We supply sockets for structured cabling in offices. Installers need a Category 6 RJ45 keystone jack that they wire on site and snap into wall plates and patch panels.

1. Volume: 1,000,000 a year.
2. Panel: it goes in from behind, through a cut-out 14.7 mm wide and 19.3 mm high in a web 1.5 to 1.6 mm thick. It is fitted and freed by hand without tools, with no more than 20 N of finger force to free it.
3. Room: neighbouring cut-outs can be 19 mm apart, centre to centre. Overall height is at most 25 mm, and nothing may reach more than 30 mm behind the web.
4. Plug: standard eight-way plugs to IEC 60603-7 (body 11.68 x 6.6 mm, blades at 1.02 mm pitch), latch downward. A latched plug must hold against a 50 N pull. Life is 750 matings.
5. Signal: unshielded, TIA-568 Category 6 up to 250 MHz, including 46 dB of near-end crosstalk loss at 250 MHz with any plug within the standard.
6. Power: power over Ethernet at up to 57 V, with 1.5 A through every contact.
7. Cable: four twisted pairs of solid copper, 23 to 26 AWG (0.57 to 0.40 mm). Each wire is terminated with its insulation on, from straight behind, with a standard 110 impact tool. Allow 100 N a stroke.
8. Surroundings: indoors, -10 to 60 °C. All plastics must be rated UL 94 V-0.

The maker is a general connector firm with its own assembly and test lines, press shop, turning and plastics moulding. Outside suppliers offer plating, die casting, circuit boards, wire forming, springs, fasteners, cable and printing.

# The design

**What has to fit behind a plug**

Three loads matter. A patch cord pulls forward with 50 N, the wiring tool pushes forward with 100 N on one wire at a time, and a finger has to free the jack with less than 20 N. The harder demand is electrical. The plug splits pair 3-6 around pair 4-5, so crosstalk enters at the blades and the jack has to cancel it within a few millimetres.

I start with the wires. A terminal 2.5 wide with a 0.6 gap needs a pitch of 3.1. Eight in one row take 7 × 3.1 + 2.5 = 24.2 mm, and the cut-outs can be 19 apart. So I use two banks of four, 13.9 apart between rows, with the plug's springs between them.

Next is the path from spring to terminal. One option is eight continuous stampings. Cancelling the crosstalk takes about 1.2 pF between certain lines, and two metal plates with 0.5 of air between them need 1.2 × 0.5 / 0.00885 = 68 mm² for that. I need about four such pairs, and the whole cross-section is only some 275 mm². Across a 0.2 layer of a four-layer board the same capacitance takes about 6 mm². The board wins.

A flat board, in line with the plug, would need terminals with bent legs to reach both banks, and the tool would push on those legs. An upright board lets one straight, flat terminal serve all eight places, and the punch force goes squarely into the board. The board is FR4, 14.5 × 18.9 × 1.6. Its copper pattern is a separate artwork.

**Springs that cross**

The springs are 0.4 phosphor bronze, C5210 in spring temper. They run forward from a moulded holder, dip to a crown 7 behind the face and rise into a comb. The comb holds each crown 0.65 above its free position and the plug's blade lifts it 0.57 more. With 10.5 of free length and an effective width near 0.7, the force is 3 × 110,000 × 0.0037 × 1.22 / 10.5³ = 1.3 N. I want at least 1 N on gold. Strip of 0.3 would give 0.55 N. At the root, 0.91 wide, the stress is 1.3 × 10.5 / (0.91 × 0.4² / 6) = 560 MPa against a yield of 700. Strip of 0.5 would reach yield.

Just behind the plug, pairs 1-2, 4-5 and 7-8 cross over, which reverses their coupling to pair 3-6. One spring of each pair steps up a level and the other down, 1.0 each way, while 3 and 6 run straight. That makes three spring shapes: three high, three low and two straight. They come from progressive dies and have gold over nickel, 1.27 microns thick where the plug wipes.

Eight loose springs would be hard to feed into staggered holes, so the holder is moulded round them. Moulding them into the housing would put polycarbonate next to the solder wave. The holder is PBT-GF30 V0, which bears soldering.

**Terminals without a second soldering**

The spring tails are wave soldered on the board's back. The terminals stand on that same back, so soldering them would mean a wave on the front, where the holder sits. Instead each has a needle-eye tail, bowed to 1.25 and pressed into a plated hole of 1.1. They are stamped from 0.4 phosphor bronze and tinned.

The fork's slot is 0.32, under the thinnest copper of 0.40. On 23 AWG the copper flattens a little, and each arm springs about 0.11 and presses with 16 N; on 26 AWG it presses with about 6 N. At the arm's root the larger force gives 16 × 3.9 / (0.4 × 1.09² / 6) = 790 MPa, so the outer fibres yield slightly and the thickest wire leaves a small set. I estimate this set at under 0.01 and accept it, because a longer slot would cost grip on the thinnest wire.

**One arm and one lug**

The nose is 14.5 × 16, which leaves 3.3 of the cut-out's height. Two spring arms, each 1.05 thick with 0.8 of stroke, would need 3.7. So a fixed lug hooks the lower edge and one arm latches over the upper edge. The web lies in a gap of 1.7 between these catches and the side steps behind. A 2.0 panel won't fit.

The lip catches by 0.7. To free it, a finger moves the tip about 1.3. For a rigid root, 9.5 behind the finger, the force is 3 × 2350 × 1.06 × 1.3 / 9.5³ = 11 N, and the strain is 1.5 × 1.05 × 1.3 / 9.5² = 2.3 %. The real root gives a little, so I expect about 8 N. Pressed right down onto the nose, the arm reaches an estimated 3 %. Glass-filled PBT breaks near 2.5 %, so the housing is PC V0.

The plug cavity is 11.9 × 6.8 at its inner end, which gives the plug 0.2 of play in all, in width and in height. Two shoulders, 1.0 high, 1.12 wide and 2.4 long, hold the plug's latch. At 50 N they see 50 / (2 × 1.12 × 2.4) = 9 MPa in shear.

**Closing the back**

The terminal block is a second PC V0 moulding, because the board has to go in before the wire slots cover it. At this volume both are injection moulded in many cavities. They open along the plug's axis with 0.5 degree of draft, and slides free the housing's outer catches. The plug shoulders are formed from behind, through the open way of the plug's latch.

Two side tabs snap into the housing. They are stepped, so the block fits only one way up. Each barb has a square land 0.3 × 3.2. I estimate that a wire leaves its fork at 11 N. Eight together put 88 / (2 × 0.3 × 3.2) = 46 MPa on the lands, below PC's yield of about 60. Four crush ribs press the board against the housing, which bears it 0.7 outside each row of terminals.

**Order of assembly**

1. Mould the holder round the springs and cut off their carriers.
2. Set it on the board and wave solder the tails, with the terminal holes masked by a pallet.
3. Press in the eight terminals.
4. Slide this unit into the housing until the holder's two lances catch. The spring tips ride up the comb to their preload.
5. Push on the block until its barbs catch.
6. Test continuity and wire map.

That is 20 pieces, with no screws and no bought parts except the board.

**Check against the brief**

1. Volume: the processes suit 1,000,000 a year; the line's rate is to be tested.
2. Panel: met. The nose and catches fit the cut-out and both web thicknesses, and freeing takes about 11 N at the arm's tip, or 15 N on its lip, by calculation, against the 20 N allowed. Holding the arm hard down can leave a slight set, because 3 % is over the 2.7 % from which PC returns fully. A stop under the arm's tip, not in the model yet, must end the stroke sooner.
3. Room: met. The jack is 17 wide for a spacing of 19, 22.1 high over the latch's lip (limit 25), and reaches about 25 behind the web (limit 30).
4. Plug: the 50 N hold is met by calculation, with 9 MPa in the shoulders where PC yields in shear near 35. The 750 matings are to be tested. A six-way telephone plug overbends contacts 1 and 8. The buyer must say whether such plugs will be used; if so, these two springs must be reshaped for the greater lift.
5. Signal: missed by estimate with the worst plugs, and to be tested. I estimate 49 dB for the worst pairs with a middling plug, but up to 1.3 dB under the 46 dB line with plugs at their limits. The board's plates must be trimmed on first samples. Return loss and far-end crosstalk have yet to be worked out.
6. Power: the lines are rated 1.5 A. A spring has about 10 milliohms, so it loses about 23 mW at 1.5 A. The temperature rise and the insulation at 57 V are to be tested.
7. Cable: all eight slots face straight back and the fork grips the whole wire range by calculation, with a small set on 23 AWG. The joint's life on 26 AWG, the weakest grip, is to be tested, as is the 100 N stroke.
8. Surroundings: V-0 is met by FR4 and specified for both moulding grades, whose UL listings must cover the thinnest walls. Behaviour from -10 to 60 °C is to be tested.

design.py (build123d, millimetres) builds the pieces and their assembly, and ends with product, the parts list, where each made piece names the folder of its shop programs. Its other words: bodies: what moves as one, the first standing still; joins: how the copies of a body hold; flexible: thin and springy; order: each copy with the way it comes from, and how far; show: about six seconds of the product at work; stands: false if it is held, hung or bolted down; mounted: what a wall, door or bench holds; limbs: a latch, tab or flap that bends as part of its piece; yearly: how many are made in a year; spec: the ratings, loads, sizes and flows of such a product; tools: tool points with their payload.

FILE: design.py
"""Category 6 RJ45 keystone jack, 180 degrees, with 110 punch-down terminals."""
from math import asin, atan, cos, degrees, hypot, radians, sin, tan

from build123d import *


DRAFT, SHUT_DRAFT = 0.5, 3  # housing and block open along y, the plug's axis; the holder along z
SLOPE = tan(radians(DRAFT))
PLAY, CLICK = 0.1, 0.2  # a side, at sliding faces; behind a catch
WALL, FACE_T = 1.1, 1.2

# Keystone face, for a cut-out of 14.7 x 19.3 in a panel 1.5 to 1.6 thick
NOSE_W, NOSE_H, NOSE_L, NOSE_Z = 14.5, 16, 10.1, 2
NOSE_TOP = NOSE_Z + NOSE_H
CATCH_Y = 8.4  # backs of the latch's lip and of the fixed lug
LUG_W, LUG_H, LUG_Y = 10, 1.3, 4.5

# Housing
WIDTH, HEIGHT, CORNER_R, SIDE_R, EDGE_R = 17, 21.4, 1.0, 0.5, 0.3
SEAM_Y, FLANGE_Y = 20.8, 18.7
RAMP_Y, RAMP_END = 17, 20.1
TONGUE_W, TONGUE_L = 14.4, 1.5
LATCH_Y, ROOT_Y, LATCH_W, LATCH_TIP_W = 5.8, 15.5, 11.1, 10.6
LATCH_Z, LIP_H, LIP_R = 20.1, 0.7, 1.2  # the arm's underside at its root
CAM_Z, CAM_ANGLE = 20.45, 45  # the tip slopes from here up, so that the edge of a 19.3 cut-out presses it down
HOLLOW_W = LATCH_TIP_W - 2 * WALL  # between the latch's cheeks, which are a full wall thick
LATCH_T, ROOT_R, ARCH_R = 1.05, 0.7, 1.0
WINDOW_W, WINDOW_Y = 2.0, 15.9
ROOM_W, UPPER_ROOM_W, ROOF_Z, STEP_Y = 12.1, 14.7, NOSE_TOP - WALL, NOSE_L + WALL
FLOOR_Z, CHANNEL_W, CHANNEL_Z, CORING_W = NOSE_Z + WALL, 11.3, 13.7, 1.7

# RJ45 jack, IEC 60603-7
PORT_W, PORT_H, PORT_L, PORT_Z = 11.9, 6.8, 8.8, 5.7
PORT_TOP = PORT_Z + PORT_H
KEY_W, NOTCH_W, NOTCH_Z, NOTCH_L = 6.3, 4.06, 2.35, 2.0  # slots for the plug's latch
KEY_Z, SHOULDER_Z = 3.1, 4.1  # a thinner floor won't fill, so floor and catch are raised a little and the notch slopes up
SHOULDER_L = 2.4  # the standard's catch, which leaves a latched plug 0.5 of play
KEY_TOP, KEY_L = 8.4, 13
PITCH = 1.02
PIN_X = [(k - 3.5) * PITCH for k in range(8)]  # contacts 1 to 8
OPENING_W, OPENING_Z, REAR_Y = 8.6, 10, PORT_L + FACE_T  # the springs' way through the cavity's rear wall and roof
COMB_SLOT, TOOTH_H, COMB_LEAN, LEDGE_Y = 0.6, 0.85, 0.3, 3.2  # the comb holds the springs' tips over their whole stroke

# Spring contacts: tapered leaves that reach forward from the holder, dip to a crown and rise into the comb
STRIP_T, BEND_R = 0.4, 1.4  # the radius is that of the strip's middle
TIP_W, CROSS_W, ROOT_W, TAIL_W, TAIL = 0.45, 0.55, 1.0, 0.4, 0.8
CROWN_Y, CROWN_Z, RAMP_ANGLE = 7, 11.15, 32  # the crown's underside, which rides on the flat of the plug's blade
BLADE_Z, PRELOAD = PORT_Z + 6.02, 0.65  # the comb lifts the crown by the preload and the blade does the rest: 1.1 to 1.4 N
TIP_Y, CROSS_Y, CROSS_END, KNEE_Y, ANCHOR_Y = 1.55, 9.1, 11.2, 12.2, 19
MIDDLE_Z, LEVEL = 13.2, 1.0
# Just behind the plug the pairs 1-2, 4-5 and 7-8 cross over, which reverses their coupling to pair 3-6:
# a high spring steps one pitch right and runs one level up, a low one left and down
SIDES = [1, -1, 0, 1, -1, 0, 1, -1]
TAIL_AT = [(x + side * PITCH, MIDDLE_Z + side * LEVEL) for x, side in zip(PIN_X, SIDES)]

# Contact holder, moulded round the springs; its lances latch in the windows beside the mounting latch
HOLDER_Y, HOLDER_END, HOLDER_Z, RAIL_GAP = 17.5, 20.3, 11, 8.7
HOLDER_W, HOLDER_TOP = CHANNEL_W - 2 * PLAY, ROOF_Z - (NOSE_L - CROWN_Y) * SLOPE  # its rails bear on the roof over the crowns
LANCE_X, LANCE_W, LANCE_TOP, LANCE_END = 6.75, 1.0, 17.85, FLANGE_Y - 0.25
LANCE_Y, LANCE_T, LANCE_CATCH = 12.5, 1.0, 17.5

# Board
BOARD_W, BOARD_H, BOARD_T, BOARD_R, BOARD_PLAY = 14.5, 18.9, 1.6, 0.8, 0.15
BOARD_Y = SEAM_Y + BOARD_T  # its back
TAIL_HOLE, IDC_HOLE = 0.75, 1.1
RELIEF_D, RELIEF_H = 0.6, 5

# Terminal block, 110 type
COLLAR_Y, LENGTH = 25.3, 35
BANK_T, BANK_GAP, BANK_R = 4.3, 9.6, 1.6
BANK_Z = [HEIGHT / 2 + side * (BANK_GAP + BANK_T) / 2 for side in (-1, 1)]
SLOT_X, SLOT_W = [-6.05, -2.95, 2.95, 6.05], 0.8
PAIR_X, PAIR_PITCH = (SLOT_X[2] + SLOT_X[3]) / 2, SLOT_X[3] - SLOT_X[2]
TAB_Y, TAB_Z, TAB_STEP_Y, TAB_STEP_Z, TAB_TOP = 14.8, 4.3, 17.7, 11.2, 16.6
RECESS_W, RECESS_D, CAP_CATCH_Y, CAP_CATCH_D = 2.0, 1.6, 30, 0.3  # seat of an optional wire cap
SLOT_Y, MOUTH_W, MOUTH_L, PLATE_T, LEDGE = 27.8, 2.5, 1.1, 1.5, 0.7
WIRE_ROOM, GRIP_L, ANVIL_H, GUIDE_W = 1.05, 0.7, 0.3, 2.3
RIB_X, RIB_W, RIB_CRUSH = 4.5, 0.5, 0.1
TAB_X, BARB_H, BARB_L, BARB_W, BARB_Z, BARB_LAND = BOARD_W / 2 + BOARD_PLAY, 0.55, 1.3, 3.2, 9.1, 0.3

# Insulation displacement terminal for 23 to 26 AWG
IDC_T = 0.4
IDC_W, IDC_TIP_W, IDC_L, IDC_R, IDC_LEAD = 2.5, 1.7, 8.8, 0.15, 0.2
IDC_SLOT, IDC_ROOT, IDC_SEAT, IDC_MOUTH_W, IDC_MOUTH_L = 0.32, 2.3, 6.2, 1.1, 1.2  # the tapered arms spring 0.11 each on 23 AWG, with 16 N
# The needle-eye tail is pressed into the board: its nose and neck pass the hole, and its bowed legs, drawn free, spring against the barrel
EYE_W, NECK_W, EYE_SLOT, EYE_FLAT, EYE_END, IDC_TAIL = 1.25, 1.0, 0.32, 0.4, 0.3, 0.8
EYE_EDGE = [(NECK_W / 2, -BOARD_T - EYE_END), (NECK_W / 2, -BOARD_T), (EYE_W / 2, -(BOARD_T + EYE_FLAT) / 2), (EYE_W / 2, (EYE_FLAT - BOARD_T) / 2), (NECK_W / 2, 0)]
EYE_HOLE = [(x - (NECK_W - EYE_SLOT) / 2, y) for x, y in EYE_EDGE] + [(EYE_SLOT / 2, EYE_END)]
IDC_EDGE = [(IDC_T / 2, -BOARD_T - IDC_TAIL), *EYE_EDGE, (IDC_W / 2, 0), (IDC_W / 2, IDC_ROOT),
            (IDC_TIP_W / 2, IDC_SEAT), (IDC_TIP_W / 2, IDC_L - 2 * IDC_LEAD), (IDC_TIP_W / 2 - IDC_LEAD / 2, IDC_L)]
IDC_FORK = [(IDC_MOUTH_W / 2, IDC_L), (IDC_SLOT / 2, IDC_L - IDC_MOUTH_L), (IDC_SLOT / 2, IDC_ROOT)]  # the V cuts the insulation
IDC_AT = [(x, z) for z in BANK_Z for x in SLOT_X]


def prism(w, z0, z1, big, small, x=0, r=0, at=None, draft=DRAFT, mode=Mode.ADD):
    """A drafted bar along y, from its big end to its small one; w, z0 and z1 hold at y = at, or at the big end."""
    way = 1 if small > big else -1
    grow = 0 if at is None else way * (at - big) * tan(radians(draft))
    with BuildSketch(Plane((x, big, (z0 + z1) / 2), (1, 0, 0), (0, way, 0))) as section:
        Rectangle(w + 2 * grow, z1 - z0 + 2 * grow)
        if r:
            fillet(section.vertices(), r + grow)
    return extrude(section.sketch, abs(small - big), taper=draft, mode=mode)


def profile(points, x0=-WIDTH, x1=WIDTH, mode=Mode.ADD):
    """A side outline of (y, z) points, extruded from x0 to x1."""
    with BuildSketch(Plane.YZ.offset(x0)) as side:
        Polygon(*points, align=None)
    return extrude(side.sketch, x1 - x0, dir=(1, 0, 0), mode=mode)


def slab(w, y0, y1, big, small, corner=0, draft=DRAFT, mode=Mode.ADD):
    """A drafted bar along z, from its big end to its small one; corner: a lead-in on its two front edges."""
    with BuildSketch(Plane((0, (y0 + y1) / 2, big))) as plan:
        Rectangle(w, y1 - y0)
        if corner:
            chamfer(plan.vertices().group_by(Axis.Y)[0], corner)
    return extrude(plan.sketch, small - big, taper=draft, mode=mode)


def ramp_z(y, off=0):
    """Height of the underside of the springs' ramps, or of a plane that lies off above it."""
    a, r = radians(RAMP_ANGLE), BEND_R + STRIP_T / 2
    return CROWN_Z + r - (r - off) / cos(a) + (CROWN_Y - y) * tan(a)


def spring_path(side):
    """Corners (y, z) of a spring's middle line: tail, knee, crown and tip."""
    z, a = MIDDLE_Z + side * LEVEL, radians(RAMP_ANGLE)
    run, rise = KNEE_Y - CROWN_Y, z - CROWN_Z - STRIP_T / 2 - BEND_R
    slope = atan(rise / run) + asin(BEND_R / hypot(run, rise))
    y = CROWN_Y + BEND_R * sin((slope - a) / 2) / cos((slope + a) / 2)
    return [(BOARD_Y + TAIL, z), (KNEE_Y, z), *[(v, ramp_z(v, STRIP_T / 2)) for v in (y, TIP_Y)]]


def spring_plan(side):
    """A spring from above, as rows of (y, middle, width). The widest place is its anchor in the holder."""
    x, end = side * PITCH, BOARD_Y + TAIL
    return [(0, 0, TIP_W), (CROSS_Y, 0, TIP_W), (CROSS_END, x, CROSS_W), (ANCHOR_Y, x, ROOT_W), (ANCHOR_Y + 0.6, x, TAIL_W), (end - 0.4, x, TAIL_W), (end, x, TAIL_W / 2)]


def tab_outline(gap=0, lean=0):
    """The block's stepped side tab: gap larger all round, and drafted by lean toward its tip."""
    low, step, top = TAB_Z - gap, TAB_STEP_Z + gap, TAB_TOP + gap
    return [(SEAM_Y, low), (TAB_Y - gap, low + lean), (TAB_Y - gap, step - lean), (TAB_STEP_Y - gap, step), (TAB_STEP_Y - gap, top - lean), (SEAM_Y, top)]


def comb():
    """Behind the face: a ledge up which the springs' tips slide to their preload, a wall that leans as they swing, and teeth on both"""
    half, nose, side = COMB_SLOT / 2, LEDGE_Y - 0.8, PIN_X[-1] + PITCH
    ledge = [(LEDGE_Y, PORT_TOP + PLAY), (nose, ramp_z(nose)), (FACE_T, ramp_z(FACE_T)), (FACE_T + COMB_LEAN, NOSE_TOP - WALL / 2)]
    teeth = [(LEDGE_Y, ramp_z(nose) - PLAY), (FACE_T + TOOTH_H, ramp_z(FACE_T) + PLAY), (FACE_T + COMB_LEAN + TOOTH_H, NOSE_TOP - WALL / 2)]
    frame = [(0, NOSE_TOP - WALL / 2), (0, PORT_TOP), (LEDGE_Y, PORT_TOP)]
    with BuildPart() as part:
        profile(frame + teeth, -side, side)
        with BuildSketch(Plane.XY.offset(PORT_TOP)):  # slots with flared mouths
            with GridLocations(PITCH, 0, len(PIN_X), 1):
                Polygon((half - 0.02, FACE_T), (half, nose), (half + PLAY, LEDGE_Y), (-half - PLAY, LEDGE_Y), (-half, nose), (0.02 - half, FACE_T), align=None)
        extrude(amount=NOSE_H, mode=Mode.SUBTRACT)
        profile(frame + ledge, -side, side)
    return part.part


def housing_room():
    """All that is hollowed out of the housing from behind"""
    teeth, tails = comb(), SEAM_Y - IDC_TAIL - 3 * PLAY
    with BuildPart() as room:
        # the springs' opening in the cavity's rear wall and roof
        prism(OPENING_W, KEY_TOP, ROOF_Z - WALL, REAR_Y, FACE_T, at=LEDGE_Y, draft=SHUT_DRAFT)
        profile([(0, PORT_TOP), (LEDGE_Y, PORT_TOP), (PORT_L, OPENING_Z), (REAR_Y, OPENING_Z - PLAY), (REAR_Y, 0), (0, 0)], mode=Mode.SUBTRACT)
        # rear room, and the ways of the holder and its lances
        prism(ROOM_W, FLOOR_Z, ROOF_Z, SEAM_Y, REAR_Y, r=EDGE_R, at=NOSE_L)
        prism(UPPER_ROOM_W, CHANNEL_Z, ROOF_Z, SEAM_Y, STEP_Y, at=NOSE_L)
        prism(CHANNEL_W, CHANNEL_Z, ROOF_Z, SEAM_Y, FACE_T, at=NOSE_L)
        add(teeth, mode=Mode.SUBTRACT)
        for side in (-1, 1):
            prism(LANCE_W + 3 * PLAY, CHANNEL_Z + WALL, LANCE_CATCH, SEAM_Y, LANCE_END, x=side * (UPPER_ROOM_W - LANCE_W - 3 * PLAY) / 2, at=FLANGE_Y)
        # walled way for the plug's latch and nose, behind the two shoulders
        prism(ROOM_W - 2 * CORING_W, NOSE_Z, KEY_TOP, REAR_Y, KEY_L, mode=Mode.SUBTRACT)
        prism(KEY_W, KEY_Z, PORT_Z + PLAY, SEAM_Y, SHOULDER_L, at=SHOULDER_L)
        prism(KEY_W, KEY_Z, KEY_TOP, SEAM_Y, PORT_L, at=SHOULDER_L)
        for side in (-1, 1):  # coring under the cavity's ledges
            prism(CORING_W, FLOOR_Z, PORT_Z - WALL, REAR_Y, FACE_T, x=side * (ROOM_W - CORING_W) / 2, r=EDGE_R, at=NOSE_L)
        for z in BANK_Z:  # room for the terminals' tails
            prism(2 * TAB_X, z - 0.7, z + 0.7, SEAM_Y, tails, r=EDGE_R)
    return room.part


def mounting_latch():
    """An arm on two cheeks. Its sloping tip and the ramp of its lip lead it under the panel's edge."""
    back, front, foot = FLANGE_Y + 2 * EDGE_R, LATCH_Y - PLAY, ROOT_Y - WALL
    knee = (LATCH_Y + (HEIGHT - CAM_Z) / tan(radians(CAM_ANGLE)), HEIGHT)
    with BuildPart() as latch:
        with BuildSketch(Plane.XY.offset(ROOF_Z)) as plan:
            Polygon((-LATCH_TIP_W / 2, LATCH_Y), (LATCH_TIP_W / 2, LATCH_Y), (LATCH_W / 2, back), (-LATCH_W / 2, back), align=None)
            fillet(plan.vertices().group_by(Axis.Y)[0], 0.8)
        extrude(amount=HEIGHT + LIP_H - ROOF_Z + 1, taper=DRAFT)
        with BuildSketch(Plane.YZ) as side:
            with BuildLine():
                ThreePointArc((back, HEIGHT - 0.02), (ROOT_Y - ROOT_R, LATCH_Z + LATCH_T), (CATCH_Y, HEIGHT))
                Polyline((CATCH_Y, HEIGHT), (CATCH_Y, HEIGHT + LIP_H), (CATCH_Y - EDGE_R, HEIGHT + LIP_H), knee, (front, CAM_Z - PLAY),
                         (front, LATCH_Z + (ROOT_Y - front) * SLOPE), (ROOT_Y, LATCH_Z), (ROOT_Y, NOSE_TOP), (foot, NOSE_TOP), (foot, ROOF_Z),
                         (back, ROOF_Z), (back, HEIGHT - 0.02))
            make_face()
            for corner, r in ((knee, LIP_R), ((ROOT_Y, LATCH_Z), ROOT_R), ((ROOT_Y, NOSE_TOP), ROOT_R)):
                fillet(side.vertices().sort_by_distance((*corner, 0))[0], r)
        extrude(amount=WIDTH, both=True, mode=Mode.INTERSECT)
        fillet([e for e in latch.edges() if e.length > 3 and abs(e.center().X) > HOLLOW_W / 2 and e.center().Z > HEIGHT - 0.5], EDGE_R)
        prism(HOLLOW_W, ROOF_Z - ARCH_R, LATCH_Z, front, back, r=ARCH_R, at=ROOT_Y, mode=Mode.SUBTRACT)
    return latch.part


def make_housing():
    latch, room = mounting_latch(), housing_room()
    with BuildPart() as flange:
        prism(WIDTH, 0, HEIGHT, SEAM_Y, RAMP_Y - 1, r=CORNER_R)
        profile([(SEAM_Y, 0), (RAMP_END, 0), (RAMP_Y, NOSE_Z), (RAMP_Y, FLOOR_Z), (FLANGE_Y - 0.2, FLOOR_Z), (FLANGE_Y, HEIGHT), (SEAM_Y, HEIGHT)], mode=Mode.INTERSECT)
        fillet([e for e in flange.edges() if e.center().Y < FLANGE_Y + PLAY and e.center().Z > PORT_Z], EDGE_R)
    with BuildPart() as lug:
        prism(LUG_W, NOSE_Z - LUG_H, NOSE_Z + SIDE_R, CATCH_Y, LUG_Y)
        profile([(LUG_Y, NOSE_Z + PLAY), (CATCH_Y - 1, NOSE_Z - LUG_H), (LUG_Y, NOSE_Z - LUG_H)], mode=Mode.SUBTRACT)
    with BuildPart() as housing:
        # body, whose front faces are the panel stops, and nose
        middle = NOSE_L / 2
        prism(WIDTH - 2 * (SEAM_Y - middle) * SLOPE, NOSE_Z, NOSE_TOP, SEAM_Y, NOSE_L, r=SIDE_R, at=middle)
        fillet(housing.faces().sort_by(Axis.Y)[0].edges(), EDGE_R)
        prism(NOSE_W, NOSE_Z, NOSE_TOP, STEP_Y, 0, r=SIDE_R, at=middle)
        fillet(housing.faces().sort_by(Axis.Y)[0].edges(), EDGE_R)
        # windows for the holder's lances
        with Locations(*[(side * (UPPER_ROOM_W - WINDOW_W) / 2, WINDOW_Y, ROOF_Z) for side in (-1, 1)]):
            Box(WINDOW_W, FLANGE_Y - WINDOW_Y, 2 * WALL, align=(Align.CENTER, Align.MIN, Align.MIN), mode=Mode.SUBTRACT)
        add([flange.part, latch, lug.part])
        prism(TONGUE_W, HEIGHT - WALL, HEIGHT, SEAM_Y, SEAM_Y + TONGUE_L)
        # plug cavity, latch slot and notch
        prism(PORT_W, PORT_Z, PORT_TOP, 0, PORT_L, at=PORT_L, mode=Mode.SUBTRACT)
        prism(KEY_W, SHOULDER_Z, PORT_Z + 1, 0, SHOULDER_L, at=SHOULDER_L, mode=Mode.SUBTRACT)
        profile([(0, NOTCH_Z), (NOTCH_L, KEY_Z - (SHOULDER_L - NOTCH_L) * SLOPE), (SHOULDER_L, KEY_Z), (SHOULDER_L, PORT_Z), (0, PORT_Z)], -NOTCH_W / 2, NOTCH_W / 2, Mode.SUBTRACT)
        add(room, mode=Mode.SUBTRACT)
        # recesses for the block's tabs; a window in each takes the barb
        profile(tab_outline(PLAY), TAB_X - PLAY, WIDTH, Mode.SUBTRACT)
        profile(tab_outline(PLAY), -WIDTH, PLAY - TAB_X, Mode.SUBTRACT)
        with Locations((0, TAB_Y - PLAY, BARB_Z)):
            Box(WIDTH, PLAY + BARB_L, BARB_W + 2 * CLICK, align=(Align.CENTER, Align.MIN, Align.CENTER), mode=Mode.SUBTRACT)
    return housing.part


def block_room():
    """All that is hollowed out of the terminal block from the front"""
    low, high, floor = (HEIGHT - BOARD_H) / 2, (HEIGHT + BOARD_H) / 2, COLLAR_Y - PLATE_T
    face = BANK_Z[1] + BANK_T / 2
    with BuildPart() as coring:  # of the middle pillar, open to the outside up to the cap's catch
        prism(RECESS_W, face - BANK_T + FACE_T, HEIGHT, SEAM_Y, CAP_CATCH_Y, at=CAP_CATCH_Y)
        profile([(SEAM_Y, face + PLAY), (COLLAR_Y, face), (CAP_CATCH_Y, face - CAP_CATCH_D), (CAP_CATCH_Y, HEIGHT + 1), (SEAM_Y, HEIGHT + 1)], mode=Mode.SUBTRACT)
        mirror(about=Plane.XY.offset(HEIGHT / 2))
    throat = SLOT_Y - WALL
    with BuildPart() as funnel:  # takes the roots of a pair of terminals, and leads each into its guide
        prism(2 * (TAB_X - PAIR_X), -WALL, WALL, floor, throat)
        for side in (-1, 1):
            prism(GUIDE_W, -WALL, WALL, floor, SLOT_Y, x=side * PAIR_PITCH / 2, at=SLOT_Y)
        profile([(floor, -0.7), (SLOT_Y, -IDC_T / 2 - PLAY), (SLOT_Y, IDC_T / 2 + PLAY), (floor, 0.7)], mode=Mode.INTERSECT)
    with BuildPart() as room:
        # the board's pocket, the seat of the housing's tongue, and room for the springs' tails
        prism(2 * TAB_X, low - BOARD_PLAY, high + BOARD_PLAY, SEAM_Y, BOARD_Y + CLICK, r=EDGE_R)
        prism(TONGUE_W + 2 * PLAY, high - 1, HEIGHT + PLAY, SEAM_Y, SEAM_Y + TONGUE_L + PLAY)
        prism(2 * TAB_X, low + LEDGE, high - LEDGE, SEAM_Y, floor, r=EDGE_R)
        with Locations(*[(x, 0, z) for x in (-PAIR_X, PAIR_X) for z in BANK_Z]):
            add(funnel.part)
        add(coring.part)
    return room.part


def crush_ribs():
    """Four ridges on the block's ledges, which clamp the board against the housing"""
    with BuildPart() as ribs:
        with BuildSketch(Plane.XY.offset((HEIGHT - BOARD_H) / 2 - 2 * BOARD_PLAY)):
            with Locations((-RIB_X, BOARD_Y), (RIB_X, BOARD_Y)):
                Polygon((0, -RIB_CRUSH), (RIB_W / 2, CLICK), (-RIB_W / 2, CLICK), align=None)
        extrude(amount=LEDGE + BOARD_PLAY)
        mirror(about=Plane.XY.offset(HEIGHT / 2))
    return ribs.part


def barb_windows():
    """Ways through the block's plate, by which the backs of the barbs are moulded"""
    back, edge = TAB_Y + BARB_L - CLICK, TAB_X + (SEAM_Y - TAB_Y - BARB_L) * SLOPE
    with BuildPart() as windows:
        for side in (-1, 1):
            prism(WALL, BARB_Z - BARB_W / 2, BARB_Z + BARB_W / 2, COLLAR_Y, back, x=side * (edge - WALL / 2), at=back, draft=SHUT_DRAFT)
        prism(2 * edge, 0, HEIGHT, COLLAR_Y, back, at=back, mode=Mode.INTERSECT)
    return windows.part

def terminal_bank():
    """A bank about z = 0, its outer face up: four wire slots, each crossed by the guide of a terminal."""
    root, top = COLLAR_Y - 2 * SIDE_R, BANK_T / 2
    with BuildPart() as bank:
        prism(WIDTH - 2 * (COLLAR_Y - SEAM_Y) * SLOPE, -top, top, root, LENGTH, at=COLLAR_Y)
        fillet(bank.edges().filter_by(Axis.X).group_by(Axis.Y)[-1], BANK_R)
        fillet([e for e in bank.edges() if abs(e.center().X) > WIDTH / 3 and e.center().Y > COLLAR_Y], SIDE_R)
        for x in (-PAIR_X, PAIR_X):  # ledges level with the slots' floors, on which the tool cuts the wire
            prism(PAIR_PITCH + MOUTH_W - WALL, 0, top + ANVIL_H, root, SLOT_Y, x=x)
        for x in SLOT_X:
            prism(SLOT_W, -BANK_T, BANK_T, LENGTH, SLOT_Y, x=x, at=(SLOT_Y + LENGTH) / 2, mode=Mode.SUBTRACT)
            # only a lip at each face pinches the insulation; the guide leaves the fork room to spread
            prism(WIRE_ROOM, GRIP_L - top, top - GRIP_L, LENGTH, SLOT_Y, x=x, at=SLOT_Y, mode=Mode.SUBTRACT)
            prism(GUIDE_W, -IDC_T / 2 - PLAY, IDC_T / 2 + PLAY, LENGTH, SLOT_Y, x=x, at=SLOT_Y, mode=Mode.SUBTRACT)
        with BuildSketch():  # the slots' mouths leave a pointed pillar that splits each pair
            with Locations(*[(x, LENGTH) for x in SLOT_X]):
                Polygon((-MOUTH_W / 2, 0), (-SLOT_W / 4, -MOUTH_L), (SLOT_W / 4, -MOUTH_L), (MOUTH_W / 2, 0), align=None)
        extrude(amount=BANK_T, both=True, mode=Mode.SUBTRACT)
        # recess, with a ramp up to the cap's catch
        profile([(COLLAR_Y, top), (CAP_CATCH_Y, top - CAP_CATCH_D), (CAP_CATCH_Y + 0.6, top - CAP_CATCH_D - PLAY), (CAP_CATCH_Y + 2, top - RECESS_D),
                 (LENGTH, top - RECESS_D - PLAY), (LENGTH, top)], -RECESS_W / 2, RECESS_W / 2, Mode.SUBTRACT)
    return bank.part


def make_block():
    bank, room, windows, ribs = terminal_bank(), block_room(), barb_windows(), crush_ribs()
    lean, back, crest = (SEAM_Y - TAB_Y) * SLOPE, TAB_Y + BARB_L, TAB_X - BARB_H
    with BuildPart() as tabs:
        prism(WIDTH, 0, HEIGHT, SEAM_Y, TAB_Y)
        profile(tab_outline(lean=lean), mode=Mode.INTERSECT)
        prism(2 * TAB_X, 0, HEIGHT, TAB_Y, SEAM_Y, at=SEAM_Y, mode=Mode.SUBTRACT)
    with BuildPart() as block:
        prism(WIDTH, 0, HEIGHT, SEAM_Y, COLLAR_Y, r=CORNER_R)
        fillet(block.faces().sort_by(Axis.Y)[-1].edges(), EDGE_R)
        with Locations(Location((0, 0, BANK_Z[0]), (0, 180, 0)), Location((0, 0, BANK_Z[1]))):
            add(bank)
        add(tabs.part)
        add([room, windows], mode=Mode.SUBTRACT)
        add(ribs)
        with BuildSketch(Plane.XY.offset(BARB_Z)):  # barbs: a square land catches with room to spare, and a raked root takes up the play
            Polygon((TAB_X + lean, TAB_Y), (TAB_X + BARB_H, back), (TAB_X - PLAY, back), (crest + BARB_LAND, back - CLICK),
                    (crest, back - CLICK), (crest, back - 2 * CLICK), align=None)
            mirror(about=Plane.YZ)
        extrude(amount=BARB_W / 2, both=True)
    return block.part


def make_holder():
    """A bar across the springs' roots, between two rails that stand on the board and slide into the housing."""
    springs = [Location((x, 0, 0)) * make_spring(side) for x, side in zip(PIN_X, SIDES)]
    rail_z, front = CHANNEL_Z + PLAY, CROWN_Y - 0.5
    low, high = MIDDLE_Z - LEVEL - STRIP_T, MIDDLE_Z + LEVEL + STRIP_T
    with BuildPart() as lance:
        slab(LANCE_W, STEP_Y + 3 * PLAY, LANCE_END, HOLDER_TOP, HOLDER_TOP - LANCE_T)
        slab(LANCE_W, WINDOW_Y + PLAY, LANCE_END, HOLDER_TOP, LANCE_TOP)
        profile([(WINDOW_Y, LANCE_CATCH - 3 * PLAY), (WINDOW_Y + 1, LANCE_TOP - 0.15), (LANCE_END, LANCE_TOP), (WINDOW_Y, HEIGHT)], mode=Mode.SUBTRACT)
    with BuildPart() as holder:
        # rails, with a lead-in at the front and feet at the back, and the lances' outriggers
        slab(HOLDER_W, front, SEAM_Y, HOLDER_TOP, HOLDER_Z, corner=0.5)
        profile([(front, rail_z + 0.5), (front + 1, rail_z), (HOLDER_Y - 1, rail_z), (HOLDER_Y, HOLDER_Z), (front, HOLDER_Z)], mode=Mode.SUBTRACT)
        slab(2 * LANCE_X, STEP_Y + 3 * PLAY, LANCE_Y, HOLDER_TOP, HOLDER_TOP - LANCE_T)
        for z in (HOLDER_TOP, HOLDER_Z):
            slab(RAIL_GAP, 0, BOARD_Y, MIDDLE_Z, z, draft=-SHUT_DRAFT, mode=Mode.SUBTRACT)
        # bar
        profile([(HOLDER_Y, low), (HOLDER_Y, high), (HOLDER_Y + PLAY, high + WALL), (HOLDER_END - PLAY, high + WALL), (HOLDER_END, high), (HOLDER_END, low),
                 (HOLDER_END - PLAY, HOLDER_Z), (HOLDER_Y + PLAY, HOLDER_Z)], -(HOLDER_W - WALL) / 2, (HOLDER_W - WALL) / 2)
        add(springs, mode=Mode.SUBTRACT)
        with Locations((-LANCE_X, 0, 0), (LANCE_X, 0, 0)):
            add(lance.part)
    return holder.part


def make_spring(side):
    """Drawn about the middle of its blade, as it lies in the comb."""
    path, rows = spring_path(side), spring_plan(side)
    with BuildPart() as spring:
        with BuildLine(Plane.YZ):
            FilletPolyline(*path, radius=BEND_R)
        with BuildSketch(Plane((0, *path[0]), (1, 0, 0), (0, -1, 0))):
            Rectangle(4 * PITCH, STRIP_T)
        sweep()
        with BuildSketch():
            Polygon(*[(x + w / 2, y) for y, x, w in rows], *[(x - w / 2, y) for y, x, w in reversed(rows)], align=None)
        extrude(amount=HEIGHT, mode=Mode.INTERSECT)
    return spring.part


def make_high_spring():
    return make_spring(1)


def make_low_spring():
    return make_spring(-1)


def make_straight_spring():
    return make_spring(0)


def make_terminal():
    """A fork whose shoulders stand on the board at y = 0."""
    with BuildPart() as terminal:
        with BuildSketch(Plane.XY.offset(-IDC_T / 2)) as flat:
            Polygon((0, IDC_EDGE[0][1]), *IDC_EDGE, *IDC_FORK, (0, IDC_ROOT), align=None)
            mirror(about=Plane.YZ)
            fillet([v for v in flat.vertices() if (v.Y == 0 and abs(v.X) > NECK_W) or (v.Y == IDC_ROOT and 0 < abs(v.X) < IDC_SLOT)], IDC_R)
            Polygon(*EYE_HOLE, *[(-x, y) for x, y in reversed(EYE_HOLE)], align=None, mode=Mode.SUBTRACT)
            fillet([v for v in flat.vertices() if v.Y in (EYE_HOLE[0][1], EYE_END) and abs(v.X) < EYE_SLOT], IDC_R)
        extrude(amount=IDC_T)
    return terminal.part


def make_board():
    """Drawn as seen from the plug: its y is the product's z."""
    with BuildPart() as board:
        with BuildSketch():
            with Locations((0, HEIGHT / 2)):
                RectangleRounded(BOARD_W, BOARD_H, BOARD_R)
            with Locations((-BOARD_W / 2, BARB_Z), (BOARD_W / 2, BARB_Z)):  # the block's barbs pass here
                SlotOverall(RELIEF_H, 2 * RELIEF_D, rotation=90, mode=Mode.SUBTRACT)
            for places, d in ((TAIL_AT, TAIL_HOLE), (IDC_AT, IDC_HOLE)):
                with Locations(*places):
                    Circle(d / 2, mode=Mode.SUBTRACT)
        extrude(amount=BOARD_T)
    return board.part


if __name__ == "__main__":
    high, low, straight, terminal = make_high_spring(), make_low_spring(), make_straight_spring(), make_terminal()
    assembly = Compound(children=[
        Location() * make_housing(),  # Housing-1
        Location() * make_block(),  # Terminal block-1
        Location() * make_holder(),  # Contact holder-1
        Location((0, BOARD_Y, 0), (90, 0, 0)) * make_board(),  # Circuit board-1
        *[Location((x, 0, 0)) * high for x in PIN_X[0::3]],  # High spring contact
        *[Location((x, 0, 0)) * low for x in PIN_X[1::3]],  # Low spring contact
        *[Location((x, 0, 0)) * straight for x in PIN_X[2::3]],  # Straight spring contact
        *[Location((x, BOARD_Y, z)) * terminal for x, z in IDC_AT],  # IDC terminal
    ])

SPRINGS = [f"{kind} spring contact-{k}" for k in range(1, 4) for kind in ("High", "Low", "Straight")][:len(PIN_X)]
TERMINALS = [f"IDC terminal-{k}" for k in range(1, 9)]
CONTACTS = [f"tine {k}" for k in range(1, 9)]
HINGE_Y = ROOT_Y - ROOT_R / 2
PRESS = degrees(atan((LATCH_Z - NOSE_TOP) / (HINGE_Y - LATCH_Y)))
LIFT = degrees(atan((BLADE_Z - CROWN_Z) / (HOLDER_Y - CROWN_Y)))
AMPS = 1.5  # rating of each line

product = {
    "name": "Cat6 RJ45 keystone jack",
    "yearly": 1000000,
    "pieces": {
        "Housing": {"folder": "housing", "material": "PC V0", "finish": "white plastic"},
        "Terminal block": {"folder": "block", "material": "PC V0", "finish": "white plastic"},
        "Contact holder": {"folder": "holder", "material": "PBT-GF30 V0", "finish": "white plastic"},
        "Circuit board": {"folder": "board", "material": "FR4", "finish": "green"},
        # the bronze of springs and terminals is C5210 in spring temper, which yields at 700 MPa
        "High spring contact": {"folder": "high_spring", "material": "phosphor bronze", "finish": "gold", "flexible": True},
        "Low spring contact": {"folder": "low_spring", "material": "phosphor bronze", "finish": "gold", "flexible": True},
        "Straight spring contact": {"folder": "straight_spring", "material": "phosphor bronze", "finish": "gold", "flexible": True},
        "IDC terminal": {"folder": "terminal", "material": "phosphor bronze", "finish": "tin"},
    },
    "bodies": {"jack": ["Housing-1"]},
    "joins": [["Terminal block-1", "Housing-1", "snap"], ["Contact holder-1", "Housing-1", "snap"],
              *[["Contact holder-1", spring, "overmould"] for spring in SPRINGS],
              *[[spring, "Circuit board-1", "solder"] for spring in SPRINGS],
              *[[terminal, "Circuit board-1", "press"] for terminal in TERMINALS]],
    "limbs": [{"name": "latch", "of": "Housing-1", "box": [[-LATCH_W, 0, NOSE_TOP + 1], [LATCH_W, HINGE_Y, HEIGHT + 2]],
               "at": [0, HINGE_Y, LATCH_Z + LATCH_T / 2], "axis": [1, 0, 0], "range": [0, PRESS]},
              *[{"name": name, "of": copy, "box": [[-2 * PITCH, 0, PORT_Z], [2 * PITCH, HOLDER_Y, ROOF_Z]],
                 "at": [x, HOLDER_Y, z], "axis": [-1, 0, 0], "range": [0, LIFT]}
                for name, copy, (x, z) in zip(CONTACTS, SPRINGS, TAIL_AT)]],
    "order": [
        {"put": ["Housing-1"]},
        # the holder is moulded round the springs, which are then cut off their carriers
        {"group": "contact set", "steps": [{"put": SPRINGS}, {"put": ["Contact holder-1"], "from": [0, 0, 1], "travel": 10}]},
        # the springs' tails are wave soldered while the board's back is bare, in a pallet that covers the terminals' holes; the terminals need no solder
        {"group": "insert", "steps": [{"put": ["Circuit board-1"]}, {"put": ["@contact set"], "from": [0, -1, 0], "travel": 4},
                                      {"put": TERMINALS, "from": [0, 1, 0], "travel": 4}]},
        {"put": ["@insert"], "from": [0, 1, 0], "travel": 22},
        {"put": ["Terminal block-1"], "from": [0, 1, 0], "travel": 20},
    ],
    "show": [{"move": {"latch": PRESS}, "seconds": 1.5}, {"move": {"latch": 0}, "seconds": 1},
             {"move": dict.fromkeys(CONTACTS, LIFT), "seconds": 2}, {"move": dict.fromkeys(CONTACTS, 0), "seconds": 1.5}],
    "stands": False,
    "mounted": ["Housing-1"],
    "spec": {"size": [17, 35, 22], "grams": 7, "celsius": [-10, 60],
             "mates": [["Housing-1", "RJ45 jack"], ["Housing-1", "keystone jack"]],
             # with the latch pressed, the jack first tilts about its lug and then comes out backward
             "swap": {"pull": [0, 1, 0], "grip": "Terminal block-1", "release": "latch", "tools": False},
             "amps": dict.fromkeys([*SPRINGS[:3], TERMINALS[0]], AMPS)},
}
